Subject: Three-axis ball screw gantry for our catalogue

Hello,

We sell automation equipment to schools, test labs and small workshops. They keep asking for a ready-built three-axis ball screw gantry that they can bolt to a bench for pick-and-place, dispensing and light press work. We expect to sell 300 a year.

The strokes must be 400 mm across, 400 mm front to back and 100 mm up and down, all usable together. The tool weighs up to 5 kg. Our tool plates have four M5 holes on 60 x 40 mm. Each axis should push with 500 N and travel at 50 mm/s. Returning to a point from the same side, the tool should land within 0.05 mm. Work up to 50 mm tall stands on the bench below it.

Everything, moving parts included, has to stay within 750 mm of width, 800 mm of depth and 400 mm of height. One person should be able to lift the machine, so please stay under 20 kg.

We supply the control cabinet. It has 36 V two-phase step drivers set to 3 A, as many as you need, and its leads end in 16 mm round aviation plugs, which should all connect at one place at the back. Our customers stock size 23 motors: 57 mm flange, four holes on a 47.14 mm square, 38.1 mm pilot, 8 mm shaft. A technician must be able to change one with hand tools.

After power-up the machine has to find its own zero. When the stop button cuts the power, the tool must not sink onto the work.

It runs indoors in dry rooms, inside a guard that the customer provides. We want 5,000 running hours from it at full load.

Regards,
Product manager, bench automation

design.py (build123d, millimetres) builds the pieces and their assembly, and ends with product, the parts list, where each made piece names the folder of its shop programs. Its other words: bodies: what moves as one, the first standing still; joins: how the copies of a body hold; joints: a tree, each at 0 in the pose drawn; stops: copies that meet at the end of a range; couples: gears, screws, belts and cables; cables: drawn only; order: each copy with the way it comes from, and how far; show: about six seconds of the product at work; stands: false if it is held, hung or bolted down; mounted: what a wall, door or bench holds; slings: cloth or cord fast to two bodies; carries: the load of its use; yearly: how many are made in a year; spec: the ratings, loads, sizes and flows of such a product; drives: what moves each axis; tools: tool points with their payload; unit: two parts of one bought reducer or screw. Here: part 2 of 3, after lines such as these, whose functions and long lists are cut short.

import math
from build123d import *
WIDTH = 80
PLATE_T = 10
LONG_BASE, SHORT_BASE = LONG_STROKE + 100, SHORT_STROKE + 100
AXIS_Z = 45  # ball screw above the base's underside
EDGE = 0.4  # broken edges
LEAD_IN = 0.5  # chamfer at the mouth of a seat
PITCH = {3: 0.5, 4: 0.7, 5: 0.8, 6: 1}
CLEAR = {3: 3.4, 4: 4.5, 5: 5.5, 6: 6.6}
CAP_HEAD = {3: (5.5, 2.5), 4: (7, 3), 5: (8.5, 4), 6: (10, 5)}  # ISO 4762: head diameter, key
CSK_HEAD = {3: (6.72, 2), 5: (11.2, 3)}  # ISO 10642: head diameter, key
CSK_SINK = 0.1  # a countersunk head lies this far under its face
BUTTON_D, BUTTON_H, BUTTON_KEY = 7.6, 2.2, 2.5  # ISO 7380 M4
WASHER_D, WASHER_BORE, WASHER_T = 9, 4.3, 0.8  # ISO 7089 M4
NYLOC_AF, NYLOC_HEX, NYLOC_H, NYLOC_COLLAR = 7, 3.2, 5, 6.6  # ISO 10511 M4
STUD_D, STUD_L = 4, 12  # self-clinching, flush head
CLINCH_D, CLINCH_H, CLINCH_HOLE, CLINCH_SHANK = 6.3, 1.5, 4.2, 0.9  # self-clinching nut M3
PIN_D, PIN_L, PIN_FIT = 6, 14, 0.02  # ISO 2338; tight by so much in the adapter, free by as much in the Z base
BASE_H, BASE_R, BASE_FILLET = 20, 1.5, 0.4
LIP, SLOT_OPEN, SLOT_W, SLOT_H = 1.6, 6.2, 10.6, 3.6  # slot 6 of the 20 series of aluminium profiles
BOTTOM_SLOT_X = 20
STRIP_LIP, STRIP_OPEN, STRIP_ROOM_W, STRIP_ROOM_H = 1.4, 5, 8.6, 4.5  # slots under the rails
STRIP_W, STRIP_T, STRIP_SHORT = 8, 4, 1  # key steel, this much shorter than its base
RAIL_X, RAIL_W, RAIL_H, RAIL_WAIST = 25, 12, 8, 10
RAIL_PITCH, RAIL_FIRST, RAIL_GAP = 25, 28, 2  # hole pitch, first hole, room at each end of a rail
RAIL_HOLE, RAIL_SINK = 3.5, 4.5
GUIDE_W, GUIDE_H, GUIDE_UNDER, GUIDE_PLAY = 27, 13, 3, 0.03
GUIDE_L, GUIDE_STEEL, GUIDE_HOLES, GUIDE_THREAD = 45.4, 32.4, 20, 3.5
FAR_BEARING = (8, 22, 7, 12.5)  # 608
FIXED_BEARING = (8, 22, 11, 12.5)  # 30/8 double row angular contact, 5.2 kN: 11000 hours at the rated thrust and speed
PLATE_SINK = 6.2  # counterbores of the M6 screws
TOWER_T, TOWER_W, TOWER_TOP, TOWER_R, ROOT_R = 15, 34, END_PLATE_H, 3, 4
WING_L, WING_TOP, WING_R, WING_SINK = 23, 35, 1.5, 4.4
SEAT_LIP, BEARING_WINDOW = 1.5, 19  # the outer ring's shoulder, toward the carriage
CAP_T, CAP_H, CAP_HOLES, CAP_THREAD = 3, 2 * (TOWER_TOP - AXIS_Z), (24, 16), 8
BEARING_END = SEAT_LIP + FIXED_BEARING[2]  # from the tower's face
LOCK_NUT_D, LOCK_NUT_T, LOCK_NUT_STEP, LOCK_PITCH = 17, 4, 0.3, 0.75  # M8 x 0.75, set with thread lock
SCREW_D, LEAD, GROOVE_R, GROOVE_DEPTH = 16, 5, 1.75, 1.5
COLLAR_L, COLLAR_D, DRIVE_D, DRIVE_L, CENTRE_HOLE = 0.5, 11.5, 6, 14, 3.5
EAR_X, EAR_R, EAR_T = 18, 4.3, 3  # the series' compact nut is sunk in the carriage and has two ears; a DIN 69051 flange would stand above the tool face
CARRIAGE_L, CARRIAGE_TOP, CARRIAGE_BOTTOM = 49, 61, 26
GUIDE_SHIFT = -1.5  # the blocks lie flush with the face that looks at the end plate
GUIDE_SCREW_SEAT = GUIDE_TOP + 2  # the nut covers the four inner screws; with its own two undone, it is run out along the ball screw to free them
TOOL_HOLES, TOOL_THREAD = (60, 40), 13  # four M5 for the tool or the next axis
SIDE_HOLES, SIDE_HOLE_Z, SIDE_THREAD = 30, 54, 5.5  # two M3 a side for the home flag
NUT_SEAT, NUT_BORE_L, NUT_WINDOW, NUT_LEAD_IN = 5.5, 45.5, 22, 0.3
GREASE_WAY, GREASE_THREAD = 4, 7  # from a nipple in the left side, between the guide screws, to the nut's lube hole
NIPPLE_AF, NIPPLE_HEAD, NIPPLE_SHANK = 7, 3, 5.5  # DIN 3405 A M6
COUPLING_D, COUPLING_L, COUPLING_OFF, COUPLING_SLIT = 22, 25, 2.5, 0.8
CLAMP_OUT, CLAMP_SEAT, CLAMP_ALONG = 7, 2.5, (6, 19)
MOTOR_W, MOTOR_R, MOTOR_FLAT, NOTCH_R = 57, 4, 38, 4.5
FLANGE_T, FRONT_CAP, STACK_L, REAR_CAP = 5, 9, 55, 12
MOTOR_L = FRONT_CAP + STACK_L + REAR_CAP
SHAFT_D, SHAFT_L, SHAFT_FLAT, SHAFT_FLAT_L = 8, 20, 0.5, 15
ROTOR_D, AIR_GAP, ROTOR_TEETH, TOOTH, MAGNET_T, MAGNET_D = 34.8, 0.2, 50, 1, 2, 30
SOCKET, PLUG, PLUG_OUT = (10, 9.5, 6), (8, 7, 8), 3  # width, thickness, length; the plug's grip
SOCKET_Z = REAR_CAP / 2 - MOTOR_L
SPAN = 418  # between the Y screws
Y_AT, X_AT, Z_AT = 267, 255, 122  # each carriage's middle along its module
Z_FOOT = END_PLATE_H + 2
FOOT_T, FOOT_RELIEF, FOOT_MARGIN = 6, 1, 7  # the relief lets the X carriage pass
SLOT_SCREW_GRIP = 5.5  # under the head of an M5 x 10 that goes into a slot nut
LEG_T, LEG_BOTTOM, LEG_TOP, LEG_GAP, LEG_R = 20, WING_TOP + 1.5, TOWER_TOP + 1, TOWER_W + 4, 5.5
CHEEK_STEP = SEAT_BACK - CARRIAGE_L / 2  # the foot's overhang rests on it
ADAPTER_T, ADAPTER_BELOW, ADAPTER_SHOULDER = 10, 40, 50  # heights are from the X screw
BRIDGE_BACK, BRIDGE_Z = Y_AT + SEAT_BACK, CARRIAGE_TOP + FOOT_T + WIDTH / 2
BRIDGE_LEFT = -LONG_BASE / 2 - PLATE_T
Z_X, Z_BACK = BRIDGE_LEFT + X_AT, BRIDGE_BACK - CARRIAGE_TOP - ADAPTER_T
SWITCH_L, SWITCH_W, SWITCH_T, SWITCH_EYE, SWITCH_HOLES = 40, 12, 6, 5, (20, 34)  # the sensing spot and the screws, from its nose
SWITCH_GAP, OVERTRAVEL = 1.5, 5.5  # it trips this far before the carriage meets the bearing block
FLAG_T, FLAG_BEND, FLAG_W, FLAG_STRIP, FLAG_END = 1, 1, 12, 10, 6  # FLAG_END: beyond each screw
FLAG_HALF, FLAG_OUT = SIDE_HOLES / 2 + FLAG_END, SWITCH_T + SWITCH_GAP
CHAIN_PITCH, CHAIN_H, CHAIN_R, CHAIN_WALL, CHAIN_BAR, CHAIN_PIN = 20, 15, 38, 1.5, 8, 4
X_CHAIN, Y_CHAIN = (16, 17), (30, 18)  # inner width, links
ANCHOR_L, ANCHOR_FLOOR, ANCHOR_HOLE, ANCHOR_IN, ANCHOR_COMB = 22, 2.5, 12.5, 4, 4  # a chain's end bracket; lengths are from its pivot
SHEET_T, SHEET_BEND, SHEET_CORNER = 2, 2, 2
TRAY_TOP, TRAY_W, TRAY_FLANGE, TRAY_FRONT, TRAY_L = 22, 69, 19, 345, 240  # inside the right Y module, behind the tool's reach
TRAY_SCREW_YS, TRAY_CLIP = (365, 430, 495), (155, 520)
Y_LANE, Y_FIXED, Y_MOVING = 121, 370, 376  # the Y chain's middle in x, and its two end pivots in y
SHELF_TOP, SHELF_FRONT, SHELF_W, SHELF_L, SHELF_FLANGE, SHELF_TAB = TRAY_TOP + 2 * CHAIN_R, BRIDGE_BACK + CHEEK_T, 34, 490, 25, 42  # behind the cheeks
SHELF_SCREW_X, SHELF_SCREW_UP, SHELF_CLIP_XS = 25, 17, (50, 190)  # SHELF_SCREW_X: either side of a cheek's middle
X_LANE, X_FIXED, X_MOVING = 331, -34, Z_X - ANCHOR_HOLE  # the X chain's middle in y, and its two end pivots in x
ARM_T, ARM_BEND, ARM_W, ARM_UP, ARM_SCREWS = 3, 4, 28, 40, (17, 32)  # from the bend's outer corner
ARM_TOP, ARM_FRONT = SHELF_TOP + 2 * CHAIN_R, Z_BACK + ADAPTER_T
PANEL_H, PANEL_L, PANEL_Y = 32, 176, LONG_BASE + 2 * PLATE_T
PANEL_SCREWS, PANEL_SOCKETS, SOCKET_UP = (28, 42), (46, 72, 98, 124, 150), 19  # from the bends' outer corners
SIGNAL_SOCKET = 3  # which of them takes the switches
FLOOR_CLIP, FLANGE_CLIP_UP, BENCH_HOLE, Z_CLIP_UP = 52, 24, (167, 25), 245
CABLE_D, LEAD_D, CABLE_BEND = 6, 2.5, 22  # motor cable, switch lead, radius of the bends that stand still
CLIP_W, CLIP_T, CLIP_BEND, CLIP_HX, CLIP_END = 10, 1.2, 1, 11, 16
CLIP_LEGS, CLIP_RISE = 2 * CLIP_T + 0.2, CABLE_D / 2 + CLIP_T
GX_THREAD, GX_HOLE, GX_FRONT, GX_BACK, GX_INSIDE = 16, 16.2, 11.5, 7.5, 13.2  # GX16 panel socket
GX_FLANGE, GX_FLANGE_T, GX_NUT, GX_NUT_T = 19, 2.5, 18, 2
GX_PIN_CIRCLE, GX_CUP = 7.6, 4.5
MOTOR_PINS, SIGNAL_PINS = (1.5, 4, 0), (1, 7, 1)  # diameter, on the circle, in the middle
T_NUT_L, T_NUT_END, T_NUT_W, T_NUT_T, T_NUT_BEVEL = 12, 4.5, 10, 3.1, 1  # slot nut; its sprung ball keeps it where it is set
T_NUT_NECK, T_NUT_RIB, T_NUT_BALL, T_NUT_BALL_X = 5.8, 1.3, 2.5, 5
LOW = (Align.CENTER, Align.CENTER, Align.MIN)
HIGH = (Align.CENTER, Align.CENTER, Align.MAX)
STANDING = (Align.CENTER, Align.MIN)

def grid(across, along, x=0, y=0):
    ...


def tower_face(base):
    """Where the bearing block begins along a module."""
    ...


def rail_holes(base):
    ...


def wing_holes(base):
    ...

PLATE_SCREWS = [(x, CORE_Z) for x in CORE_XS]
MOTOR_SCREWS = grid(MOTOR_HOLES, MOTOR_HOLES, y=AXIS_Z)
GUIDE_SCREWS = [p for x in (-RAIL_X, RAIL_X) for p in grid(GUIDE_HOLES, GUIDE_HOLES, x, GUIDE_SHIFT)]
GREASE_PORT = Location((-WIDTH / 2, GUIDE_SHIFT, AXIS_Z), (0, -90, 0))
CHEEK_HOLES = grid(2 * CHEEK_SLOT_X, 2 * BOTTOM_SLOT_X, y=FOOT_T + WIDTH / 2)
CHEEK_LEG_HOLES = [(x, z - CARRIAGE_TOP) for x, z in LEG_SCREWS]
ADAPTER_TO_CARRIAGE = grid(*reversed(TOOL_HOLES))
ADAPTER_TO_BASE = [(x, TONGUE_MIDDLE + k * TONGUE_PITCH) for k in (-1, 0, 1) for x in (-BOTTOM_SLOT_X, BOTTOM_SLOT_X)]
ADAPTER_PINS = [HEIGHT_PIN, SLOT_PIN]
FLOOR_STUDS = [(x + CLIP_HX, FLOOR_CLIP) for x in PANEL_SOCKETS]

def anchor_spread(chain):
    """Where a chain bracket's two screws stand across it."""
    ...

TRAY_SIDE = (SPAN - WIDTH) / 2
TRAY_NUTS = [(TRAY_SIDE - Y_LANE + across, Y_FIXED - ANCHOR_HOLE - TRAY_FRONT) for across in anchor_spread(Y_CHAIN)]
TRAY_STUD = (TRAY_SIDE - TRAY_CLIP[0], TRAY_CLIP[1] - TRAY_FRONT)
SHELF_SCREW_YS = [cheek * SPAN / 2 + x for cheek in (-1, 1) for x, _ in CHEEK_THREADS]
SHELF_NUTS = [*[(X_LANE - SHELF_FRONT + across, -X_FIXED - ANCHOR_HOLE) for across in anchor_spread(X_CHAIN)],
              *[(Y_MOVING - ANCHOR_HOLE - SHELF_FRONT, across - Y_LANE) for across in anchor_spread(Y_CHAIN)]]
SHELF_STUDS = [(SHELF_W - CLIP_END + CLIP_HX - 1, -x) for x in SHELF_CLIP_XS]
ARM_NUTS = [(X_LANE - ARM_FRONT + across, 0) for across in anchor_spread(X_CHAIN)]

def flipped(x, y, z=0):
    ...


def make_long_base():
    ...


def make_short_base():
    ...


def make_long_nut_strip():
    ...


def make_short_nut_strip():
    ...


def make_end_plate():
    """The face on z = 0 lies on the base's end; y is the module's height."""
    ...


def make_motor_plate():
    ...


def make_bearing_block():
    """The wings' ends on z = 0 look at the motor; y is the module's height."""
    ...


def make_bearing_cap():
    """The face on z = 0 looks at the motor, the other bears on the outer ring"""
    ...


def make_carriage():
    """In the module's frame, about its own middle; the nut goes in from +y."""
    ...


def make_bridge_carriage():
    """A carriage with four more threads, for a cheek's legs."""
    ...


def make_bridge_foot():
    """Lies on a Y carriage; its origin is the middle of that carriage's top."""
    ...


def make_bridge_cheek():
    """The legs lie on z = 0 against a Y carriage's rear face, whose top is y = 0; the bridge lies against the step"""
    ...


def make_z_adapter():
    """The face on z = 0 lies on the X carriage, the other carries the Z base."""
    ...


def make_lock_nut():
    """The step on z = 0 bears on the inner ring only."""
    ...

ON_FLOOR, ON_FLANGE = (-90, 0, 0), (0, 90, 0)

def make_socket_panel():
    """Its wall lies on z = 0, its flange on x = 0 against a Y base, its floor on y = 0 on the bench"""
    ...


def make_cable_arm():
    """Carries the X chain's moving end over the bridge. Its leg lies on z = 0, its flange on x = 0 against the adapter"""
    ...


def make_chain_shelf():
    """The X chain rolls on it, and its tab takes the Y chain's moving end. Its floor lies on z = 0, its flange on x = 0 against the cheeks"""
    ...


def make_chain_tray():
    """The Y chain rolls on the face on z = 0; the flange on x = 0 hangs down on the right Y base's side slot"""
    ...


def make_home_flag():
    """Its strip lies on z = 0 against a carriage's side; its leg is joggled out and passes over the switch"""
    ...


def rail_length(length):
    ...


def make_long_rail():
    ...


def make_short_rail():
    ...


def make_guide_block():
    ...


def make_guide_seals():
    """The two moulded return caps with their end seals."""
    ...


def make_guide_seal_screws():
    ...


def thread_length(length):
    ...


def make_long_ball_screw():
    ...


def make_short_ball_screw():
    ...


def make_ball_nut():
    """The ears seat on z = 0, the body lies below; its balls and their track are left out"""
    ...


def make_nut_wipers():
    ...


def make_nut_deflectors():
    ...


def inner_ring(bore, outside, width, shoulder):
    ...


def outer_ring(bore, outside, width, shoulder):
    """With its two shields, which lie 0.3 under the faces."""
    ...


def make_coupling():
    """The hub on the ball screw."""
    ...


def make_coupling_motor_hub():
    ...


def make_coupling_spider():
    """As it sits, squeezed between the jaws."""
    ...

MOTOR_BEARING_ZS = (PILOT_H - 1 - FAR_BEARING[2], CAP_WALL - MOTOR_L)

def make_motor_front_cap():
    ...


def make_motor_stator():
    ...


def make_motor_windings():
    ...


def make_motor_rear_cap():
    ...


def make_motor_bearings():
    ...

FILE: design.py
def make_motor_rotor():
    """Two toothed halves, half a tooth apart, with the magnet between them."""
    middle, half = -FRONT_CAP - STACK_L / 2, STACK_L / 2 - MAGNET_T
    with BuildPart() as rotor:
        with Locations((0, 0, SHAFT_L)):
            Cylinder(SHAFT_D / 2, SHAFT_L - MOTOR_BEARING_ZS[1] - 0.5, align=HIGH)
        chamfer(rotor.edges().filter_by(GeomType.CIRCLE), LEAD_IN)
        with Locations((0, SHAFT_D / 2 - SHAFT_FLAT, SHAFT_L)):
            Box(SHAFT_D, SHAFT_D, SHAFT_FLAT_L, align=(Align.CENTER, Align.MIN, Align.MAX), mode=Mode.SUBTRACT)
        with Locations((0, 0, middle)):
            Cylinder(MAGNET_D / 2, MAGNET_T)
        for side in (-1, 1):
            with BuildSketch(Plane.XY.offset(middle + side * MAGNET_T / 2)):
                Circle(ROTOR_D / 2)
                with PolarLocations(ROTOR_D / 2, ROTOR_TEETH, start_angle=side * 90 / ROTOR_TEETH):
                    Rectangle(2 * TOOTH, TOOTH, mode=Mode.SUBTRACT)
            extrude(amount=side * half)
    return rotor.part


def make_motor_socket():
    with BuildPart() as socket:
        with Locations(Location((0, -MOTOR_W / 2, SOCKET_Z), (90, 0, 0))):
            Box(*SOCKET, align=LOW)
            with Locations((0, 0, SOCKET[2] + PLUG_OUT)):
                Box(*PLUG, align=HIGH, mode=Mode.SUBTRACT)
                with Locations((0, PLUG[1] / 2)):  # way for the plug's key
                    Box(2, 1.6, PLUG[2], align=HIGH, mode=Mode.SUBTRACT)
    return socket.part


def make_motor_plug():
    with BuildPart() as plug:
        with Locations(Location((0, -MOTOR_W / 2 - SOCKET[2] - PLUG_OUT, SOCKET_Z), (90, 0, 0))):
            Box(*PLUG, align=HIGH)
            with Locations((0, PLUG[1] / 2)):
                Box(2, 1.4, PLUG[2], align=HIGH)
    return plug.part


# ---- Bought: wiring parts and fasteners

def make_home_switch():
    """Lies on z = 0 with its nose on x = 0, and senses upward; its lead leaves toward +x."""
    with BuildPart() as switch:
        Box(SWITCH_L, SWITCH_W, SWITCH_T, align=(Align.MIN, Align.CENTER, Align.MIN))
        chamfer(switch.faces().sort_by(Axis.Z)[-1].edges(), EDGE)
        with Locations(*[(x, 0) for x in SWITCH_HOLES]):
            Hole(CLEAR[3] / 2)
        with Locations((SWITCH_EYE, 0, SWITCH_T)):
            Hole(SWITCH_EYE / 2, 0.1)
    return switch.part


def lower_run(chain, lead):
    """How much of a chain lies straight on its support; lead: how far the moving end stands ahead of the fixed one, toward the loop."""
    return (chain[1] * CHAIN_PITCH - math.pi * CHAIN_R + lead) / 2


def cable_chain(chain, lead):
    """From its fixed pivot on the origin out along x, up and back."""
    (inner, count), lower, pivots = chain, lower_run(chain, lead), []
    for k in range(count + 1):
        run = k * CHAIN_PITCH
        turn = min(max(run - lower, 0) / CHAIN_R, math.pi)
        back = max(run - lower - math.pi * CHAIN_R, 0)
        pivots.append(Vector(min(run, lower) + CHAIN_R * math.sin(turn) - back, CHAIN_R * (1 - math.cos(turn))))
    links = [Location((a + b) / 2, math.degrees(math.atan2((b - a).Y, (b - a).X))) for a, b in zip(pivots, pivots[1:])]
    with BuildPart() as band:
        with BuildSketch(Plane.XZ.offset(inner / 2)):
            with Locations(*links):
                Rectangle(CHAIN_PITCH - CHAIN_PIN, CHAIN_H)
            with Locations(*pivots):
                Circle(CHAIN_H / 2 - LEAD_IN)
                Circle(CHAIN_PIN / 2, mode=Mode.SUBTRACT)
        extrude(amount=CHAIN_WALL)
        mirror(about=Plane.XZ)
        with BuildSketch(Plane.XZ):
            with Locations(*links):
                with GridLocations(0, CHAIN_H - CHAIN_WALL, 1, 2):
                    Rectangle(CHAIN_BAR, CHAIN_WALL)
        extrude(amount=inner / 2, both=True)
    return band.part


def chain_anchor(chain):
    """A chain's end bracket: its pivot is the y axis, and the cables are tied to the comb at its -x end."""
    inside, floor = chain[0] + 2 * CHAIN_WALL, ANCHOR_FLOOR - CHAIN_H / 2
    with BuildPart() as anchor:
        with BuildSketch(Plane.XZ.offset(inside / 2)):
            Rectangle(ANCHOR_L, CHAIN_H, align=(Align.MAX, Align.CENTER))
            Circle(CHAIN_H / 2 - LEAD_IN)
        extrude(amount=CHAIN_WALL)
        with BuildSketch(Plane.XZ.offset(inside / 2)):
            Circle(CHAIN_PIN / 2)
        extrude(amount=-CHAIN_WALL)
        mirror(about=Plane.XZ)
        with Locations((-ANCHOR_L, 0, floor)):
            Box(ANCHOR_L - CHAIN_H / 2, inside, ANCHOR_FLOOR, align=(Align.MIN, Align.CENTER, Align.MAX))
            with GridLocations(0, 2 * ANCHOR_COMB, 1, round(inside / ANCHOR_COMB / 2)):
                Box(2 * ANCHOR_COMB, ANCHOR_COMB / 2, CHAIN_H, mode=Mode.SUBTRACT)
        with Locations(*[(-ANCHOR_HOLE, y, floor) for y in anchor_spread(chain)]):
            CounterSinkHole(CLEAR[3] / 2, CSK_HEAD[3][0] / 2, counter_sink_angle=90)
    return anchor.part


def make_grease_nipple():
    with BuildPart() as nipple:
        with BuildSketch():
            RegularPolygon(NIPPLE_AF / 2, 6, major_radius=False, rotation=30)
        extrude(amount=NIPPLE_HEAD)
        Cylinder(6 / 2, NIPPLE_SHANK, align=HIGH)
        with Locations((0, 0, NIPPLE_HEAD)):
            CounterSinkHole(GREASE_WAY / 4, NIPPLE_AF / 3, counter_sink_angle=120)
    return nipple.part


def make_gx_shell():
    with BuildPart() as shell:
        with Locations((0, 0, -GX_BACK)):
            Cylinder(GX_THREAD / 2, GX_BACK + GX_FRONT, align=LOW)
        chamfer(shell.faces().sort_by(Axis.Z)[-1].edges(), EDGE)
        Cylinder(GX_FLANGE / 2, GX_FLANGE_T, align=HIGH)
        Hole(GX_INSIDE / 2)
        with Locations((0, GX_INSIDE / 2)):  # way for the plug's key
            Box(2.2, 1.2, GX_FRONT, align=LOW, mode=Mode.SUBTRACT)
    return shell.part


def gx_pin_pattern(d, on_circle, in_middle):
    with BuildSketch(mode=Mode.PRIVATE) as pattern:
        with PolarLocations(GX_PIN_CIRCLE / 2, on_circle, start_angle=45):
            Circle(d / 2)
        if in_middle:
            Circle(d / 2)
    return pattern.sketch


def gx_insert(pins):
    with BuildPart() as insert:
        with BuildSketch(Plane.XY.offset(-GX_BACK)):
            Circle(GX_INSIDE / 2)
            add(gx_pin_pattern(*pins), mode=Mode.SUBTRACT)
        extrude(amount=GX_BACK + 1)
    return insert.part


def gx_pins(pins):
    with BuildPart() as contacts:
        with BuildSketch(Plane.XY.offset(-GX_BACK - GX_CUP)):
            add(gx_pin_pattern(*pins))
        extrude(amount=GX_CUP + GX_BACK + GX_FRONT - 2)
    return contacts.part


def make_gx_nut():
    with BuildPart() as nut:
        with BuildSketch(Plane.XY.offset(SHEET_T)):
            RegularPolygon(GX_NUT / 2, 6, major_radius=False)
            Circle(GX_THREAD / 2, mode=Mode.SUBTRACT)
        extrude(amount=GX_NUT_T)
    return nut.part


def make_cable_clip():
    """The screw stands on the z axis; the cable runs along y at x = -CLIP_HX."""
    loop, bend = (CABLE_D + CLIP_T) / 2, CLIP_BEND + CLIP_T / 2
    upper, end = CLIP_LEGS - CLIP_T / 2, CLIP_END - CLIP_HX
    fall = math.degrees(math.asin((CLIP_RISE - upper - bend) / (loop + bend)))
    knee = (loop + bend) * math.cos(math.radians(fall)) - CLIP_HX
    with BuildPart() as band:
        with BuildLine(Plane.XZ) as path:
            Line((end, CLIP_T / 2), (-CLIP_HX, CLIP_T / 2))
            CenterArc((-CLIP_HX, CLIP_RISE), loop, -90, -270 - fall)
            CenterArc((knee, upper + bend), bend, 180 - fall, 90 + fall)
            Line((knee, upper), (end, upper))
        with BuildSketch(Plane(origin=(end, 0, CLIP_T / 2), x_dir=(0, 1, 0), z_dir=(-1, 0, 0))):
            Rectangle(CLIP_W, CLIP_T)
        sweep(path=path.line)
        Hole(CLEAR[4] / 2)
        fillet(band.edges().filter_by(Axis.Z).group_by(Axis.X)[-1], 0.4 * CLIP_W)
    return band.part


def slot_nut(size):
    """Its shoulders lie on z = 0, the slot runs along x, and its sprung ball bears on the slot's floor."""
    with BuildPart() as nut:
        with BuildSketch(Plane.YZ.offset(-T_NUT_END)) as section:
            Rectangle(T_NUT_W, T_NUT_T, align=(Align.CENTER, Align.MAX))
            chamfer(section.vertices().group_by(Axis.Y)[0], T_NUT_BEVEL)
            Rectangle(T_NUT_NECK, T_NUT_RIB, align=STANDING)
        extrude(amount=T_NUT_L)
        with Locations((T_NUT_BALL_X, 0, T_NUT_BALL / 2 - SLOT_H)):
            Sphere(T_NUT_BALL / 2)
        Hole(size / 2)
    return nut.part


def socket_screw(size, length, head, key):
    """head: its outline from the shank up to its top."""
    tip, top = 0.1 * size, head[-1][1]
    with BuildPart() as screw:
        with BuildSketch(Plane.XZ):
            Polygon((0, -length), (size / 2 - tip, -length), (size / 2, tip - length), *head, (0, top), align=None)
        revolve(axis=Axis.Z)
        with BuildSketch(Plane.XY.offset(top)):
            RegularPolygon(key / 2, 6, major_radius=False)
        extrude(amount=-0.6 * key, mode=Mode.SUBTRACT)
    return screw.part


def cap_screw(size, length):
    d, key = CAP_HEAD[size]
    return socket_screw(size, length, [(size / 2, 0), (d / 2, 0), (d / 2, 0.9 * size), (0.45 * d, size)], key)


def countersunk_screw(size, length):
    d, key = CSK_HEAD[size]
    return socket_screw(size, length, [(size / 2, (size - d) / 2), (d / 2, 0)], key)


def button_screw(length):
    r = BUTTON_D / 2
    return socket_screw(4, length, [(4 / 2, 0), (r, 0), (r, 0.15 * BUTTON_H), (0.9 * r, 0.4 * BUTTON_H), (0.42 * r, BUTTON_H)], BUTTON_KEY)


def make_washer():
    with BuildPart() as washer:
        Cylinder(WASHER_D / 2, WASHER_T, align=LOW)
        Hole(WASHER_BORE / 2)
    return washer.part


def make_nyloc_nut():
    with BuildPart() as nut:
        with BuildSketch():
            RegularPolygon(NYLOC_AF / 2, 6, major_radius=False)
        extrude(amount=NYLOC_HEX)
        Cylinder(NYLOC_COLLAR / 2, NYLOC_H, align=LOW)
        Hole(STUD_D / 2)
    return nut.part


def make_stud():
    with BuildPart() as stud:
        Cylinder(STUD_D / 2, STUD_L, align=LOW)
        chamfer(stud.edges().sort_by(Axis.Z)[-1], EDGE)
    return stud.part


def make_clinch_nut():
    with BuildPart() as nut:
        Cylinder(CLINCH_D / 2, CLINCH_H, align=LOW)
        Cylinder(CLINCH_HOLE / 2, CLINCH_SHANK, align=HIGH)
        Hole(3 / 2)
    return nut.part


def make_pin():
    with BuildPart() as pin:
        Cylinder(PIN_D / 2, PIN_L, align=LOW)
        chamfer(pin.edges().filter_by(GeomType.CIRCLE), PIN_D / 10)
    return pin.part


# ---- Where each copy stands, which body carries it, and how it gets there

PLACES, BODIES, JOINS = {}, {"frame": []}, []
FRONT, BACK = Rot(90, 0, 0), Rot(90, 180, 0)  # a piece's y stands up, and its z looks at the end plate or at the motor


def put(piece, body, *places):
    """Books copies of a piece on a body, and gives their names."""
    booked = PLACES.setdefault(piece, [])
    names = [f"{piece}-{len(booked) + k + 1}" for k in range(len(places))]
    booked += places
    BODIES.setdefault(body, []).extend(names)
    return names


def copies(piece, shape):
    return [place * shape for place in PLACES[piece]]


def point(frame, *at):
    return [round(v, 3) + 0 for v in (frame * Pos(*at)).position]


def way(frame, *direction):
    return [round(b - a, 3) + 0 for a, b in zip(point(frame, 0, 0, 0), point(frame, *direction))]


def step(names, frame, travel, direction=(0, 0, 1)):
    return {"put": names, "from": way(frame, *direction), "travel": travel}


def drive_in(piece, body, places, travel):
    """Screws, nuts or washers that go on along one axis."""
    return step(put(piece, body, *places), places[0], travel)


class Module:
    """One screw module: its frame, length and carriage, and the bodies that it joins."""

    def __init__(self, name, frame, length, at, fixed, slide, carriage="Carriage", socket_turn=0, switch_side=-1):
        self.name, self.frame, self.length, self.at, self.fixed, self.slide, self.carriage_piece = name, frame, length, at, fixed, slide, carriage
        self.size, self.screw_body = "Long" if length == LONG_BASE else "Short", f"{name} screw"
        self.top = frame * Pos(0, at, CARRIAGE_TOP)
        self.motor = frame * Pos(0, length + 2 * PLATE_T, AXIS_Z) * FRONT * Rot(0, 0, socket_turn)
        self.plug = self.motor * Pos(0, -MOTOR_W / 2 - SOCKET[2] - PLUG_OUT, SOCKET_Z) * FRONT
        self.range = [PLATE_T + CARRIAGE_L / 2 - at, tower_face(length) - CARRIAGE_L / 2 - at]
        outward, flank = (switch_side, 0, 0), switch_side * WIDTH / 2
        flag_edge = GUIDE_SHIFT + (FLAG_HALF if switch_side < 0 else FLAG_W - FLAG_HALF)  # the one that leads toward the motor
        self.flag = frame * Plane((flank, at + GUIDE_SHIFT, SIDE_HOLE_Z), x_dir=(0, switch_side, 0), z_dir=outward).location
        self.switch = frame * Plane((flank, at + self.range[1] - OVERTRAVEL + flag_edge - SWITCH_EYE, BASE_H / 2), x_dir=(0, 1, 0), z_dir=outward).location
        self.slot_nuts = []
        for x in SWITCH_HOLES:
            self.slot_nut("Slot nut M3", self.switch * Pos(x, 0))

    def slot_nut(self, piece, mouth):
        """A nut in the slot whose mouth is at this place, z out of the base; it is slid in before the plates close the ends, and its ball holds it there."""
        turned = Plane(mouth.position, x_dir=way(self.frame, 0, 1, 0), z_dir=way(mouth, 0, 0, 1)).location
        self.slot_nuts += put(piece, self.fixed, turned * Pos(0, 0, -LIP))

    def build(self):
        f, fixed, slide, turning, size = self.frame, self.fixed, self.slide, self.screw_body, self.size
        far, near, tower, end = (0, -1, 0), (0, 1, 0), tower_face(self.length), PLATE_T + self.length
        carriage, sides = f * Pos(0, self.at, 0), (-RAIL_X, RAIL_X)
        on_axis = lambda y: f * Pos(0, y, AXIS_Z) * BACK
        self.base, = put(f"{size} base", fixed, f * Pos(0, PLATE_T, 0))
        steps = [{"put": [self.base]}, step(put(f"{size} nut strip", fixed, *[f * Pos(x, PLATE_T + STRIP_SHORT / 2, BASE_H - STRIP_LIP) for x in sides]), f, end, far)]
        steps.append(step(self.slot_nuts, f, end, far))

        # Rails, pressed against their shoulders as they are screwed down; blocks and carriage
        steps.append(step(put(f"{size} rail", fixed, *[f * Pos(x, PLATE_T + RAIL_GAP, BASE_H) for x in sides]), f, 20))
        steps.append(drive_in("Rail screw", fixed, [f * Pos(x, y, BASE_H + RAIL_H - RAIL_SINK) for x in sides for y in rail_holes(self.length)], 20))
        for x in sides:
            block = [name for piece in ("Guide block", "Guide seals", "Guide seal screws") for name in put(piece, slide, carriage * Pos(x, GUIDE_SHIFT, BASE_H))]
            steps.append(step(block, f, self.at + GUIDE_L, far))
        self.carriage, = put(self.carriage_piece, slide, carriage)
        steps.append(step([self.carriage], f, 30))
        steps.append(drive_in("Guide screw", slide, [carriage * Pos(x, y, GUIDE_SCREW_SEAT) for x, y in GUIDE_SCREWS], 40))

        # Ball screw with its nut, whose screws are only snug: once both ends are fast, they are slackened so that the nut settles, and set to 2 N m
        nut_seat = on_axis(self.at + CARRIAGE_L / 2 - NUT_SEAT)
        self.screw, = put(f"{size} ball screw", turning, on_axis(PLATE_T + COLLAR_L))
        nut = [name for piece in ("ball nut", "nut wipers", "nut deflectors") for name in put(f"{size} {piece}", slide, nut_seat)]
        self.nut = nut[0]
        steps.append(step([self.screw, *nut], f, end, near))
        steps.append(drive_in("Nut screw", slide, [nut_seat * Pos(x, 0, EAR_T) for x in (-EAR_X, EAR_X)], 20))

        # Fixed end: the cap holds the bearing's outer ring in the block, the lock nut its inner ring on the screw
        bearing_at, cap_at = on_axis(tower + SEAT_LIP), f * Pos(0, tower + BEARING_END + CAP_T, AXIS_Z) * FRONT
        block = self.block = put("Bearing block", fixed, f * Pos(0, tower + WING_L, 0) * FRONT)[0]
        bearing = put("Fixed bearing outer ring", fixed, bearing_at) + put("Fixed bearing inner ring", turning, bearing_at)
        steps.append({"group": f"{self.name} fixed end", "steps": [
            {"put": [block]}, step(bearing, f, 25, near), step(put("Bearing cap", fixed, cap_at), f, 15, near),
            drive_in("Cap screw", fixed, [cap_at * flipped(x, y, CSK_SINK) for x, y in grid(*CAP_HOLES)], 25)]})
        steps.append(step([f"@{self.name} fixed end"], f, 50, near))
        steps.append(step(put("Lock nut", turning, on_axis(tower + BEARING_END)), f, 25, near))
        steps.append(drive_in("Block screw", fixed, [f * Pos(x, y, WING_TOP - WING_SINK) for x in sides for y in wing_holes(self.length)], 25))

        # Floating end
        plate_at, bearing_at = f * Pos(0, PLATE_T, 0) * FRONT, on_axis(PLATE_T - FAR_BEARING[2])
        plate = self.end_plate = put("End plate", fixed, plate_at)[0]
        bearing = put("Far bearing outer ring", fixed, bearing_at) + put("Far bearing inner ring", turning, bearing_at)
        steps += [step(bearing, f, 15, far), step([plate], f, 20, far)]
        steps.append(drive_in("Plate screw", fixed, [plate_at * Pos(x, y, PLATE_T - PLATE_SINK) for x, y in PLATE_SCREWS], 30))

        # The coupling goes on whole, and the motor comes with its plate; both hubs are clamped and set in line, and the plate is then screwed on where it stands
        coupling_at, plate_at = on_axis(tower + TOWER_T + COUPLING_OFF), f * Pos(0, end, 0) * BACK
        screw_hub, spider, motor_hub = [put(piece, turning, coupling_at)[0] for piece in ("Coupling", "Coupling spider", "Coupling motor hub")]
        steps.append(step([screw_hub, spider, motor_hub], f, 30, near))
        case = [name for piece in ("stator", "front cap", "rear cap", "windings", "bearings", "socket") for name in put(f"Motor {piece}", fixed, self.motor)]
        self.stator, (self.rotor,) = case[0], put("Motor rotor", turning, self.motor)
        steps.append({"group": f"{self.name} motor", "steps": [
            {"put": put("Motor plate", fixed, plate_at)}, step([*case, self.rotor], f, 30, near),
            drive_in("Motor screw", fixed, [plate_at * Pos(x, y, PLATE_T + FLANGE_T) for x, y in MOTOR_SCREWS], MOTOR_L + 15)]})
        steps.append(step([f"@{self.name} motor"], f, 30, near))
        steps.append(drive_in("Coupling screw", turning, [coupling_at * Location((-CLAMP_SEAT, CLAMP_OUT, z), (0, -90, 0)) for z in CLAMP_ALONG], 25))
        steps.append(drive_in("Plate screw", fixed, [plate_at * Pos(x, y, PLATE_T - PLATE_SINK) for x, y in PLATE_SCREWS], 30))
        steps.append(step(put("Motor plug", fixed, self.motor), self.plug, 12))
        JOINS.extend([[screw_hub, self.screw, "clamp"], [motor_hub, self.rotor, "clamp"], [bearing[1], self.screw, "press"]])

        # Grease nipple, home switch and flag
        steps.append(drive_in("Grease nipple", slide, [carriage * GREASE_PORT], 10))
        steps.append(step(put("Home switch", fixed, self.switch), self.switch, 10))
        steps.append(drive_in("Switch screw", fixed, [self.switch * Pos(x, 0, SWITCH_T) for x in SWITCH_HOLES], 15))
        steps.append(step(put("Home flag", slide, self.flag), self.flag, 10))
        steps.append(drive_in("Flag screw", slide, [self.flag * Pos(side * SIDE_HOLES / 2, 0, FLAG_T) for side in (-1, 1)], 10))
        return {"group": self.name, "steps": steps}


WORLD = Location()
LEFT = Module("Y left", Pos(-SPAN / 2, 0, 0), LONG_BASE, Y_AT, "frame", "bridge", "Bridge carriage", socket_turn=90)
RIGHT = Module("Y right", Pos(SPAN / 2, 0, 0), LONG_BASE, Y_AT, "frame", "bridge", "Bridge carriage", socket_turn=-90, switch_side=1)
BRIDGE = Module("X", Plane((BRIDGE_LEFT, BRIDGE_BACK, BRIDGE_Z), x_dir=(0, 0, -1), z_dir=(0, -1, 0)).location, LONG_BASE, X_AT, "bridge", "cross slide")
UPRIGHT = Module("Z", Pos(Z_X, Z_BACK, Z_FOOT) * FRONT, SHORT_BASE, Z_AT, "cross slide", "tool slide")
MODULES = LEFT, RIGHT, BRIDGE, UPRIGHT

QUARTER, HALF_TURN = Rot(0, 0, 90), Rot(0, 0, 180)
CHEEKS = [side.top * Pos(0, CARRIAGE_L / 2, 0) * BACK for side in (LEFT, RIGHT)]
ADAPTER = BRIDGE.top * QUARTER

ARM = Pos(Z_X, ARM_FRONT, ARM_TOP - ARM_T) * QUARTER
SHELF = Pos(0, SHELF_FRONT, SHELF_TOP - SHEET_T) * QUARTER
TRAY = Location((TRAY_SIDE, TRAY_FRONT, TRAY_TOP), (0, 180, 0))
PANEL = Pos(-TRAY_SIDE, PANEL_Y, 0) * FRONT
TRAY_MOUTHS = [TRAY * Location((0, y - TRAY_FRONT, TRAY_TOP - BASE_H / 2), ON_FLANGE) for y in TRAY_SCREW_YS]
PANEL_MOUTHS = [PANEL * Location((0, BASE_H / 2, z), ON_FLANGE) for z in PANEL_SCREWS]
SOCKETS = [PANEL * flipped(x, SOCKET_UP, SHEET_T) for x in PANEL_SOCKETS]
FLOOR_CLIPS = [PANEL * Location((x, SHEET_T, z), ON_FLOOR) for x, z in FLOOR_STUDS]
LEFT_CLIP = PANEL * Location((SHEET_T, FLANGE_CLIP_UP, PANEL_SCREWS[1]), ON_FLANGE) * Rot(0, 0, -90)
RIGHT_CLIP = TRAY * flipped(*TRAY_STUD) * HALF_TURN
SHELF_CLIPS = [SHELF * Pos(x, y, SHEET_T) for x, y in SHELF_STUDS]
Z_CLIP = Pos(Z_X + BOTTOM_SLOT_X, Z_BACK, Z_CLIP_UP) * BACK


class Chain:
    """One cable chain: its fixed pivot with x toward the loop, its moving end's lead, and the bodies that it joins."""

    def __init__(self, name, size, frame, lead, fixed, moving):
        self.name, self.size, self.frame, self.lead, self.fixed, self.moving = name, size, frame, lead, fixed, moving

    def build(self):
        steps, anchors = [], []
        for body, place in ((self.fixed, self.frame), (self.moving, self.frame * Pos(self.lead, 0, 2 * CHAIN_R))):
            anchors += put(f"{self.name} anchor", body, place)
            steps.append(step(anchors[-1:], place, 10))
            steps.append(drive_in("Anchor screw", body, [place * Pos(-ANCHOR_HOLE, y, ANCHOR_FLOOR - CHAIN_H / 2) for y in anchor_spread(self.size)], 15))
        self.chain, = put(self.name, self.moving, self.frame)
        JOINS.extend([self.chain, anchor, "snap"] for anchor in anchors)
        return [*steps, step([self.chain], self.frame, 30, (1, 0, 0))]

    def through(self, across):
        """A cable's way, so far to the left of the chain's middle, from the moving end to the fixed one."""
        bend, top = lower_run(self.size, self.lead), 2 * CHAIN_R
        spots = [(self.moving, self.lead - ANCHOR_L, top, (1, 0, 0)), (self.moving, bend, top, (1, 0, 0)), (self.fixed, bend + CHAIN_R, CHAIN_R, (0, 0, -1)),
                 (self.fixed, bend, 0, (-1, 0, 0)), (self.fixed, -ANCHOR_L, 0, (-1, 0, 0))]
        return [[body, point(self.frame, x, across, z), way(self.frame, *heading)] for body, x, z, heading in spots]


ACROSS = Chain("X chain", X_CHAIN, Pos(X_FIXED, X_LANE, SHELF_TOP + CHAIN_H / 2) * HALF_TURN, X_FIXED - X_MOVING, "bridge", "cross slide")
ALONG = Chain("Y chain", Y_CHAIN, Pos(Y_LANE, Y_FIXED, TRAY_TOP + CHAIN_H / 2) * QUARTER, Y_MOVING - Y_FIXED, "frame", "bridge")


def clip(body, place, fastener):
    """A cable clip with its washer, and its screw or nut."""
    return [step(put("Cable clip", body, place), place, 15), step(put("Washer", body, place * Pos(0, 0, CLIP_LEGS)), place, 15),
            drive_in(fastener, body, [place * Pos(0, 0, CLIP_LEGS + WASHER_T)], 20)]


def sheet(piece, body, place, clips=(), nuts=()):
    """The steps of a bent sheet with what is pressed into it from its far face: studs for its clips, and nuts for a chain's bracket."""
    name, = put(piece, body, place)
    steps = [{"put": [name]}]
    for fastener, seat_at, side in [*[("Clip stud", at * Pos(0, 0, -SHEET_T), -1) for at in clips], *[("Clinch nut", at, 1) for at in nuts]]:
        pressed = put(fastener, body, seat_at)
        JOINS.append([*pressed, name, "press"])
        steps.append(step(pressed, seat_at, 15, (0, 0, side)))
    return steps


def build_gantry():
    for mouth in PANEL_MOUTHS:
        LEFT.slot_nut("Slot nut M4", mouth)
    for mouth in TRAY_MOUTHS:
        RIGHT.slot_nut("Slot nut M4", mouth)
    for cheek in CHEEKS:
        for x, y in CHEEK_HOLES:
            BRIDGE.slot_nut("Slot nut M5", cheek * Pos(x, y, CHEEK_STEP))
    for x, y in ADAPTER_TO_BASE:
        UPRIGHT.slot_nut("Slot nut M5", ADAPTER * flipped(x, y, ADAPTER_T))
    UPRIGHT.slot_nut("Slot nut M4", Z_CLIP)
    order = [module.build() for module in MODULES]
    order += [{"put": ["@Y left"]}, step(["@Y right"], WORLD, 100)]

    # A foot on each Y carriage and a cheek behind it take the bridge
    for side, cheek in zip((LEFT, RIGHT), CHEEKS):
        order.append(step(put("Bridge foot", "bridge", side.top), WORLD, 20))
        order.append(drive_in("Bracket screw", "bridge", [side.top * Pos(x, y, FOOT_T - FOOT_RELIEF - CSK_SINK) for x, y in grid(*TOOL_HOLES)], 25))
        order.append(step(put("Bridge cheek", "bridge", cheek), cheek, 20))
        order.append(drive_in("Cheek screw", "bridge", [cheek * Pos(x, y, LEG_T) for x, y in CHEEK_LEG_HOLES], 40))
    order.append(step(["@X"], WORLD, 120))
    order.append(drive_in("Slot screw", "bridge", [cheek * Pos(x, y, CHEEK_STEP + SLOT_SCREW_GRIP) for cheek in CHEEKS for x, y in CHEEK_HOLES], 25))

    # The adapter on the X carriage takes the Z module on its two pins
    (adapter,), pins = put("Z adapter", "cross slide", ADAPTER), put("Adapter pin", "cross slide", *[ADAPTER * Pos(x, y) for x, y in ADAPTER_PINS])
    JOINS.extend([pin, adapter, "press"] for pin in pins)
    order += [{"group": "adapter", "steps": [{"put": [adapter]}, step(pins, ADAPTER, 15)]}, step(["@adapter"], ADAPTER, 20)]
    order.append(drive_in("Adapter screw", "cross slide", [ADAPTER * Pos(x, y, ADAPTER_T - CSK_SINK) for x, y in ADAPTER_TO_CARRIAGE], 25))
    order.append(step(["@Z"], ADAPTER, 60))
    order.append(drive_in("Slot screw", "cross slide", [ADAPTER * flipped(x, y, ADAPTER_T - SLOT_SCREW_GRIP) for x, y in ADAPTER_TO_BASE], 20))

    # The chains' tray, shelf and arm, and the socket panel
    order += [{"group": "tray", "steps": sheet("Chain tray", "frame", TRAY, [RIGHT_CLIP], [TRAY * Pos(x, y, SHEET_T) for x, y in TRAY_NUTS])}, step(["@tray"], WORLD, 30, (-1, 0, 0))]
    order.append(drive_in("Panel screw", "frame", [mouth * Pos(0, 0, SHEET_T) for mouth in TRAY_MOUTHS], 10))
    steps = sheet("Socket panel", "frame", PANEL, [*FLOOR_CLIPS, LEFT_CLIP])
    for k, socket in enumerate(SOCKETS):
        kind = "Signal socket" if k == SIGNAL_SOCKET else "Socket"
        shell, insert, contacts = [put(f"{kind} {piece}", "frame", socket)[0] for piece in ("shell", "insert", "pins")]
        JOINS.append([insert, shell, "press"])  # as the socket is sold
        steps.append(step([shell, insert, contacts], socket, 25, (0, 0, -1)))
        steps.append(step(put("Socket nut", "frame", socket), socket, 20))
    order += [{"group": "panel", "steps": steps}, step(["@panel"], WORLD, 30, (1, 0, 0))]
    order.append(drive_in("Panel screw", "frame", [mouth * Pos(0, 0, SHEET_T) for mouth in PANEL_MOUTHS], 10))
    order += [{"group": "shelf", "steps": sheet("Chain shelf", "bridge", SHELF, SHELF_CLIPS, [SHELF * flipped(x, y) for x, y in SHELF_NUTS])}, step(["@shelf"], WORLD, 30, (0, 1, 0))]
    order.append(drive_in("Sheet screw", "bridge", [SHELF * Location((SHEET_T, y, SHELF_SCREW_UP), ON_FLANGE) for y in SHELF_SCREW_YS], 15))
    order += ALONG.build()
    order += [{"group": "arm", "steps": sheet("Cable arm", "cross slide", ARM, nuts=[ARM * flipped(x, y) for x, y in ARM_NUTS])}, step(["@arm"], WORLD, 30, (0, 1, 0))]
    order.append(drive_in("Sheet screw", "cross slide", [ARM * Location((ARM_T, 0, z), ON_FLANGE) for z in ARM_SCREWS], 15))
    order += ACROSS.build()

    # Each motor cable is gripped next to its plug, at both ends of each chain, and next to its socket
    for place in (*FLOOR_CLIPS, LEFT_CLIP, RIGHT_CLIP):
        order += clip("frame", place, "Clip nut")
    for place in SHELF_CLIPS:
        order += clip("bridge", place, "Clip nut")
    return order + clip("cross slide", Z_CLIP, "Clip screw")


ORDER = build_gantry()

if __name__ == "__main__":
    nut, wipers, deflectors = make_ball_nut(), make_nut_wipers(), make_nut_deflectors()
    assembly = Compound(children=[
        *copies("Long base", make_long_base()),  # Long base
        *copies("Short base", make_short_base()),  # Short base
        *copies("Long nut strip", make_long_nut_strip()),  # Long nut strip
        *copies("Short nut strip", make_short_nut_strip()),  # Short nut strip
        *copies("End plate", make_end_plate()),  # End plate
        *copies("Motor plate", make_motor_plate()),  # Motor plate
        *copies("Bearing block", make_bearing_block()),  # Bearing block
        *copies("Bearing cap", make_bearing_cap()),  # Bearing cap
        *copies("Carriage", make_carriage()),  # Carriage
        *copies("Bridge carriage", make_bridge_carriage()),  # Bridge carriage
        *copies("Bridge foot", make_bridge_foot()),  # Bridge foot
        *copies("Bridge cheek", make_bridge_cheek()),  # Bridge cheek
        *copies("Z adapter", make_z_adapter()),  # Z adapter
        *copies("Lock nut", make_lock_nut()),  # Lock nut
        *copies("Socket panel", make_socket_panel()),  # Socket panel
        *copies("Cable arm", make_cable_arm()),  # Cable arm
        *copies("Chain shelf", make_chain_shelf()),  # Chain shelf
        *copies("Chain tray", make_chain_tray()),  # Chain tray
        *copies("Home flag", make_home_flag()),  # Home flag
        *copies("Long rail", make_long_rail()),  # Long rail
        *copies("Short rail", make_short_rail()),  # Short rail
        *copies("Guide block", make_guide_block()),  # Guide block
        *copies("Guide seals", make_guide_seals()),  # Guide seals
        *copies("Guide seal screws", make_guide_seal_screws()),  # Guide seal screws
        *copies("Long ball screw", make_long_ball_screw()),  # Long ball screw
        *copies("Long ball nut", nut),  # Long ball nut
        *copies("Long nut wipers", wipers),  # Long nut wipers
        *copies("Long nut deflectors", deflectors),  # Long nut deflectors
        *copies("Short ball screw", make_short_ball_screw()),  # Short ball screw
        *copies("Short ball nut", nut),  # Short ball nut
        *copies("Short nut wipers", wipers),  # Short nut wipers
        *copies("Short nut deflectors", deflectors),  # Short nut deflectors
        *copies("Far bearing inner ring", inner_ring(*FAR_BEARING)),  # Far bearing inner ring
        *copies("Far bearing outer ring", outer_ring(*FAR_BEARING)),  # Far bearing outer ring
        *copies("Fixed bearing inner ring", inner_ring(*FIXED_BEARING)),  # Fixed bearing inner ring
        *copies("Fixed bearing outer ring", outer_ring(*FIXED_BEARING)),  # Fixed bearing outer ring
        *copies("Coupling", make_coupling()),  # Coupling
        *copies("Coupling spider", make_coupling_spider()),  # Coupling spider
        *copies("Coupling motor hub", make_coupling_motor_hub()),  # Coupling motor hub
        *copies("Motor front cap", make_motor_front_cap()),  # Motor front cap
        *copies("Motor stator", make_motor_stator()),  # Motor stator
        *copies("Motor windings", make_motor_windings()),  # Motor windings
        *copies("Motor rear cap", make_motor_rear_cap()),  # Motor rear cap
        *copies("Motor bearings", make_motor_bearings()),  # Motor bearings
        *copies("Motor rotor", make_motor_rotor()),  # Motor rotor
        *copies("Motor socket", make_motor_socket()),  # Motor socket
        *copies("Motor plug", make_motor_plug()),  # Motor plug
        *copies("Socket shell", make_gx_shell()),  # Socket shell
        *copies("Socket insert", gx_insert(MOTOR_PINS)),  # Socket insert
        *copies("Socket pins", gx_pins(MOTOR_PINS)),  # Socket pins
        *copies("Signal socket shell", make_gx_shell()),  # Signal socket shell
        *copies("Signal socket insert", gx_insert(SIGNAL_PINS)),  # Signal socket insert
        *copies("Signal socket pins", gx_pins(SIGNAL_PINS)),  # Signal socket pins
        *copies("Socket nut", make_gx_nut()),  # Socket nut
        *copies("Cable clip", make_cable_clip()),  # Cable clip
        *copies("Home switch", make_home_switch()),  # Home switch
        *copies("X chain", cable_chain(ACROSS.size, ACROSS.lead)),  # X chain
        *copies("X chain anchor", chain_anchor(ACROSS.size)),  # X chain anchor
        *copies("Y chain", cable_chain(ALONG.size, ALONG.lead)),  # Y chain
        *copies("Y chain anchor", chain_anchor(ALONG.size)),  # Y chain anchor
        *copies("Grease nipple", make_grease_nipple()),  # Grease nipple
        *copies("Slot nut M3", slot_nut(3)),  # Slot nut M3
        *copies("Slot nut M4", slot_nut(4)),  # Slot nut M4
        *copies("Slot nut M5", slot_nut(5)),  # Slot nut M5
        *copies("Rail screw", cap_screw(3, 8)),  # Rail screw
        *copies("Guide screw", cap_screw(3, 5)),  # Guide screw
        *copies("Coupling screw", cap_screw(3, 10)),  # Coupling screw
        *copies("Nut screw", button_screw(8)),  # Nut screw
        *copies("Block screw", cap_screw(4, 16)),  # Block screw
        *copies("Motor screw", cap_screw(4, 12)),  # Motor screw
        *copies("Plate screw", cap_screw(6, 16)),  # Plate screw
        *copies("Slot screw", cap_screw(5, 10)),  # Slot screw
        *copies("Bracket screw", countersunk_screw(5, 16)),  # Bracket screw
        *copies("Adapter screw", countersunk_screw(5, 20)),  # Adapter screw
        *copies("Adapter pin", make_pin()),  # Adapter pin
        *copies("Panel screw", cap_screw(4, 6)),  # Panel screw
        *copies("Clip screw", button_screw(8)),  # Clip screw
        *copies("Cheek screw", cap_screw(5, 30)),  # Cheek screw
        *copies("Cap screw", countersunk_screw(3, 10)),  # Cap screw
        *copies("Anchor screw", countersunk_screw(3, 8)),  # Anchor screw
        *copies("Switch screw", cap_screw(3, 10)),  # Switch screw
        *copies("Flag screw", cap_screw(3, 5)),  # Flag screw
        *copies("Sheet screw", cap_screw(4, 10)),  # Sheet screw
        *copies("Clinch nut", make_clinch_nut()),  # Clinch nut
        *copies("Washer", make_washer()),  # Washer
        *copies("Clip stud", make_stud()),  # Clip stud
        *copies("Clip nut", make_nyloc_nut()),  # Clip nut
    ])


# ---- The product

def made(folder, material="aluminium 6061-T6", finish="#24242b anodised aluminium", **more):
    return {"folder": folder, "material": material, "finish": finish, **more}


def bought(name, material, finish, grams, **more):
    return {"bought": name, "material": material, "finish": finish, "grams": grams, **more}


def black(name):
    return {"bought": name, "finish": "blackened steel"}


def thread(d, start, end, male=False, pitch=None):
    return {"male": male, "d": d, "pitch": pitch or PITCH[d], "from": list(start), "to": list(end)}


def clamp_thread(z):
    """In a coupling hub, from its slit outward."""
    return thread(3, (COUPLING_SLIT / 2, CLAMP_OUT, z), (round(math.sqrt(COUPLING_D ** 2 / 4 - CLAMP_OUT ** 2), 1), CLAMP_OUT, z))


def screw_set(size, length, grams):
    """The pieces of one bought ball screw."""
    name = f"ball screw and nut 16 x 5, C7, thread {thread_length(length):.0f} long, ends machined, compact two-eared nut with lube hole, 7.6 kN"
    ring = thread_length(length) + COLLAR_L + BEARING_END
    lock = thread(FIXED_BEARING[0], (0, 0, ring - 0.5), (0, 0, ring + LOCK_NUT_T + LEAD_IN), True, LOCK_PITCH)
    return {f"{size} ball screw": bought(name, "bearing steel", "polished steel", grams, threads=[lock]),
            f"{size} ball nut": bought(name, "bearing steel", "grey steel", 135),
            f"{size} nut wipers": bought(name, "acetal (POM)", "black plastic", 1.2),
            f"{size} nut deflectors": bought(name, "acetal (POM)", "red plastic", 0.8)}


def chain_set(chain, grams):
    inner, links = chain.size
    return {chain.name: bought(f"cable chain 10 x {inner}, pitch {CHAIN_PITCH}, R{CHAIN_R}, {links} links", "PA6", "black plastic", grams, flexible=True),
            f"{chain.name} anchor": bought(f"end bracket with tie comb for cable chain 10 x {inner}", "PA6", "black plastic", 2 + inner / 20)}


def socket_set(kind, pins):
    name = f"GX aviation connector, 16 mm panel socket, {sum(pins[1:])} pins, 125 V, 5 A"
    return {f"{kind} shell": bought(name, "zinc alloy, nickel plated", "nickel", 9.6, threads=[thread(GX_THREAD, (0, 0, 0), (0, 0, GX_FRONT), True, 1)]),
            f"{kind} insert": bought(name, "phenolic", "black plastic", 1.2), f"{kind} pins": bought(name, "brass, silver plated", "brass", 1)}


# ---- Cable routes
TO_RIGHT, TO_LEFT, TO_BACK, TO_FRONT, DOWN = [1, 0, 0], [-1, 0, 0], [0, 1, 0], [0, -1, 0], [0, 0, -1]
ON_BENCH, LEAD_ON_BENCH, OVER_CABLES = CABLE_D / 2 + 0.5, LEAD_D / 2 + 0.2, CABLE_D + LEAD_D
IN_X_CHAIN = {"Z motor": 2.5, "Z switch": -4}  # each cable's place across a chain
IN_Y_CHAIN = {"Z motor": 9, "Z switch": 2.5, "X switch": -2.5, "X motor": -9}
RETURN_X, RETURN_Y = Y_LANE - IN_Y_CHAIN["Z motor"] - CABLE_BEND, Y_FIXED - ANCHOR_L  # the cables turn back about this point, side by side
CROSSING_Y, UNDER_MOTOR_Y = 438, 545  # the last cable that runs along the panel, and the leads that pass under the Y motors


def cable(d, through):
    return {"d": d, "finish": "black rubber", "through": through}


def at_plug(module):
    return [module.fixed, point(module.plug, 0, 0, 0), way(module.plug, 0, 0, 1)]


def at_switch(module):
    return [module.fixed, point(module.switch, SWITCH_L, 0, SWITCH_T / 2), way(module.switch, 1, 0, 0)]


def in_clip(body, place, direction):
    return [body, point(place, -CLIP_HX, 0, CLIP_RISE), direction]


def moved(spot, dx, dy, dz, direction):
    return [spot[0], [round(v + d, 3) for v, d in zip(spot[1], (dx, dy, dz))], direction]


def into_panel(k, quarter=(0, 0)):
    """Through a clip on the panel's floor to a socket's cups; four switch leads share one clip, each in a quarter of it."""
    held, cups = in_clip("frame", FLOOR_CLIPS[k], TO_BACK), ["frame", point(SOCKETS[k], 0, 0, -GX_BACK - GX_CUP), TO_BACK]
    dx, dz = [side * LEAD_D / 2 for side in quarter]
    return [moved(held, dx, -CLIP_W / 2, dz, TO_BACK), moved(held, dx, CLIP_W / 2, dz, TO_BACK), moved(cups, 2 * dx, 0, 2 * dz, TO_BACK)]


def back_to_panel(lane, k, height, quarter=(0, 0)):
    """From its lane at the tray's front end down to the bench, back beside the tray, and along the panel to a socket."""
    entry, *rest = into_panel(k, quarter)
    radius = lane - RETURN_X
    back, along = RETURN_X - radius, CROSSING_Y + CABLE_BEND - radius
    spots = [(RETURN_X, RETURN_Y - radius, TRAY_TOP - CABLE_D / 2, [-3, 0, -1]), (back, RETURN_Y, height + CABLE_D / 2, [0, 6, -1]), (back, along - CABLE_BEND, height, TO_BACK),
             (back - CABLE_BEND, along, height, TO_LEFT), (entry[1][0] + entry[1][1] - along, along, height, TO_LEFT)]
    return [*[["frame", [x, y, z], heading] for x, y, z, heading in spots], entry, *rest]


def down_y_chain(name, side, *socket):
    """Along the shelf from the left (-1) or the right (1), through the Y chain, and on to the panel."""
    inside, radius = ALONG.through(IN_Y_CHAIN[name]), CABLE_BEND + max(IN_Y_CHAIN.values()) - abs(IN_Y_CHAIN[name])
    return [moved(inside[0], side * radius, -radius, -1, [-side, 0, 0]), *inside, *back_to_panel(Y_LANE - IN_Y_CHAIN[name], *socket)]


def left_motor_route():
    plug, held, (entry, *rest) = at_plug(LEFT), in_clip("frame", LEFT_CLIP, TO_FRONT), into_panel(0)
    turn = (held[1][0] - entry[1][0]) / 2
    return [plug, moved(plug, CABLE_BEND, -CABLE_BEND, 0, TO_FRONT), held, moved(entry, turn, -1.3 * CABLE_BEND, CABLE_BEND / 2, [2, 0, -1]), entry, *rest]


def right_motor_route():
    plug, held = at_plug(RIGHT), in_clip("frame", RIGHT_CLIP, TO_FRONT)
    return [plug, moved(plug, -CABLE_BEND, -CABLE_BEND, -CABLE_BEND / 2, [-1, -4, -2]), moved(held, 0, CLIP_W / 2, 0, TO_FRONT),
            moved(held, 0, TRAY_FRONT - TRAY_CLIP[1], 0, TO_FRONT), *back_to_panel(held[1][0], 1, ON_BENCH)]


def x_motor_route():
    plug, held = at_plug(BRIDGE), in_clip("bridge", SHELF_CLIPS[1], TO_LEFT)
    return [plug, ["bridge", [SHELF_L / 2 + CABLE_BEND, *held[1][1:]], TO_LEFT], moved(held, -CLIP_W / 2, 0, 0, TO_LEFT), *down_y_chain("X motor", 1, 2, ON_BENCH)]


def into_x_chain(name):
    """Beside the arm, and through the X chain."""
    inside, radius = ACROSS.through(IN_X_CHAIN[name]), CABLE_BEND + IN_X_CHAIN["Z motor"] - IN_X_CHAIN[name]
    return [moved(inside[0], radius, -radius, 0, TO_BACK), *inside]


def z_motor_route():
    plug, held = at_plug(UPRIGHT), in_clip("cross slide", Z_CLIP, DOWN)
    return [plug, moved(plug, CABLE_BEND / 2, CABLE_BEND, -1.5 * CABLE_BEND, DOWN), moved(held, 0, 0, CLIP_W, DOWN), moved(held, 0, 0, -CLIP_W / 2, DOWN), *into_x_chain("Z motor"),
            in_clip("bridge", SHELF_CLIPS[0], TO_RIGHT), *down_y_chain("Z motor", -1, 4, ON_BENCH)]


def z_switch_route():
    """It is tied to the Z motor's cable from the clip on."""
    lead, held = at_switch(UPRIGHT), in_clip("cross slide", Z_CLIP, DOWN)
    return [lead, moved(lead, CLIP_W / 2, CABLE_BEND, CLIP_W, [1, 1, 0]), moved(held, 0, CABLE_D + LEAD_D, -CLIP_W / 2, [1, 1, -3]), *into_x_chain("Z switch"),
            moved(in_clip("bridge", SHELF_CLIPS[0], TO_RIGHT), 0, 0, CABLE_D, TO_RIGHT), *down_y_chain("Z switch", -1, SIGNAL_SOCKET, LEAD_ON_BENCH, (1, -1))]


def x_switch_route():
    """Over the right cheek, then tied to the X motor's cable."""
    lead, held = at_switch(BRIDGE), in_clip("bridge", SHELF_CLIPS[1], TO_LEFT)
    return [lead, moved(lead, CLIP_W, CABLE_BEND, 0, TO_BACK), moved(held, 0, 0, CABLE_D, TO_LEFT), *down_y_chain("X switch", 1, SIGNAL_SOCKET, LEAD_ON_BENCH, (-1, -1))]


def under_motor(module, side):
    """From a Y module's outer side, round its motor plate and inward under its motor."""
    lead = at_switch(module)
    x, _, z = lead[1]
    return [lead, ["frame", [x, PANEL_Y, z], TO_BACK], ["frame", [x - side * CABLE_BEND, UNDER_MOTOR_Y, LEAD_ON_BENCH], [-side, 0, 0]]]


def left_switch_route():
    entry, *rest = into_panel(SIGNAL_SOCKET, (-1, 1))
    x = PANEL_SOCKETS[0] / 2 + CABLE_D - TRAY_SIDE
    return [*under_motor(LEFT, -1), ["frame", [-TRAY_SIDE, UNDER_MOTOR_Y, LEAD_ON_BENCH], TO_RIGHT], ["frame", [x, PANEL_Y, PANEL_H + LEAD_D], TO_FRONT],
            ["frame", [x + CABLE_BEND, CROSSING_Y + CABLE_D, 2 * OVER_CABLES], TO_RIGHT], entry, *rest]


def right_switch_route():
    entry, *rest = into_panel(SIGNAL_SOCKET, (1, 1))
    return [*under_motor(RIGHT, 1), ["frame", [TRAY_SIDE - CLIP_W, UNDER_MOTOR_Y, LEAD_ON_BENCH], TO_LEFT], ["frame", [RETURN_X - CABLE_BEND, CROSSING_Y + CABLE_BEND, LEAD_ON_BENCH], [-1, -1, 0]],
            ["frame", [entry[1][0] + CABLE_BEND, CROSSING_Y + CABLE_D, OVER_CABLES + LEAD_D], TO_LEFT], entry, *rest]


MOTOR = "NEMA 23 stepper motor, 57 x 76, D shaft 8, 1.8 deg, 1.8 N m, 3 A"
COUPLING = "backlash-free jaw coupling 22 x 25, clamp hubs, bores 6 and 8, open spider 98 Shore A, 3 N m"
GUIDE = "miniature guide block MGN12H, 3.72 kN"
ANGULAR = "double row angular contact ball bearing 30/8-2RS, 8 x 22 x 11, clearance C2, 5.2 kN"
HOLDING_TORQUE, EFFICIENCY, SPEED = 1.8, 0.9, 50  # N m; mm a second at 600 rpm
RATED_THRUST = 500  # N; bearings and joints are sized for it, and the motors have more
PEAK_THRUST = round(2 * math.pi * EFFICIENCY * HOLDING_TORQUE * 1000 / LEAD, -2)  # N; half of it when running
AXES = {"y": LEFT, "x": BRIDGE, "z": UPRIGHT}
AXIS_OF = {LEFT: "y", RIGHT: "y", BRIDGE: "x", UPRIGHT: "z"}
PAYLOAD = 5  # kg

product = {
    "name": "Three-axis ball screw gantry, 400 x 400 x 100",
    "yearly": 300,
    "pieces": {
        "Long base": made("long_base", "aluminium 6063-T6", "aluminium"),
        "Short base": made("short_base", "aluminium 6063-T6", "aluminium"),
        "Long nut strip": made("long_nut_strip", "steel C45", "zinc steel"),
        "Short nut strip": made("short_nut_strip", "steel C45", "zinc steel"),
        "End plate": made("end_plate"),
        "Motor plate": made("motor_plate"),
        "Bearing block": made("bearing_block"),
        "Bearing cap": made("bearing_cap"),
        "Carriage": made("carriage"),
        "Bridge carriage": made("bridge_carriage"),
        "Bridge foot": made("bridge_foot"),
        "Bridge cheek": made("bridge_cheek"),
        "Z adapter": made("z_adapter"),
        "Lock nut": made("lock_nut", "free-cutting steel 11SMnPb30", "blackened steel", threads=[thread(FIXED_BEARING[0], (0, 0, 0), (0, 0, LOCK_NUT_T), pitch=LOCK_PITCH)]),
        "Socket panel": made("socket_panel", "aluminium 5052-H32"),
        "Cable arm": made("cable_arm", "aluminium 5052-H32"),
        "Chain shelf": made("chain_shelf", "aluminium 5052-H32"),
        "Chain tray": made("chain_tray", "aluminium 5052-H32"),
        "Home flag": made("home_flag", "steel DC01", "blackened steel"),
        "Long rail": bought(f"miniature profile rail MGN12, {rail_length(LONG_BASE)} long", "bearing steel", "ground steel", 296),
        "Short rail": bought(f"miniature profile rail MGN12, {rail_length(SHORT_BASE)} long", "bearing steel", "ground steel", 101),
        "Guide block": bought(GUIDE, "bearing steel", "ground steel", 50, threads=[thread(3, (x, y, GUIDE_H), (x, y, GUIDE_H - GUIDE_THREAD)) for x, y in grid(GUIDE_HOLES, GUIDE_HOLES)]),
        "Guide seals": bought(GUIDE, "acetal (POM)", "black plastic", 3.5),
        "Guide seal screws": bought(GUIDE, "stainless steel 304", "bright steel", 0.55),
        **screw_set("Long", LONG_BASE, 612),
        **screw_set("Short", SHORT_BASE, 224),
        "Far bearing inner ring": {"bought": "BEARING 608"},
        "Far bearing outer ring": {"bought": "BEARING 608"},
        "Fixed bearing inner ring": bought(ANGULAR, "bearing steel", "ground steel", 6),
        "Fixed bearing outer ring": bought(ANGULAR, "bearing steel", "ground steel", 14),
        "Coupling": bought(COUPLING, "aluminium 6061-T6", "aluminium", 9.6, threads=[clamp_thread(CLAMP_ALONG[0])]),
        "Coupling spider": bought(COUPLING, "polyurethane rubber", "red plastic", 0.7),
        "Coupling motor hub": bought(COUPLING, "aluminium 6061-T6", "aluminium", 9.1, threads=[clamp_thread(CLAMP_ALONG[1])]),
        "Motor front cap": bought(MOTOR, "die-cast aluminium", "aluminium", 42),
        "Motor stator": bought(MOTOR, "laminated steel", "black paint", 560),
        "Motor windings": bought(MOTOR, "copper", "copper", 95),
        "Motor rear cap": bought(MOTOR, "die-cast aluminium", "aluminium", 40),
        "Motor bearings": bought(MOTOR, "bearing steel", "ground steel", 24),
        "Motor rotor": bought(MOTOR, "laminated steel", "ground steel", 320),
        "Motor socket": bought(MOTOR, "PA6", "white plastic", 1),
        "Motor plug": bought("keyed crimp plug for the motor's socket, 4 ways, 5 A", "PA6", "white plastic", 1),
        **socket_set("Socket", MOTOR_PINS),
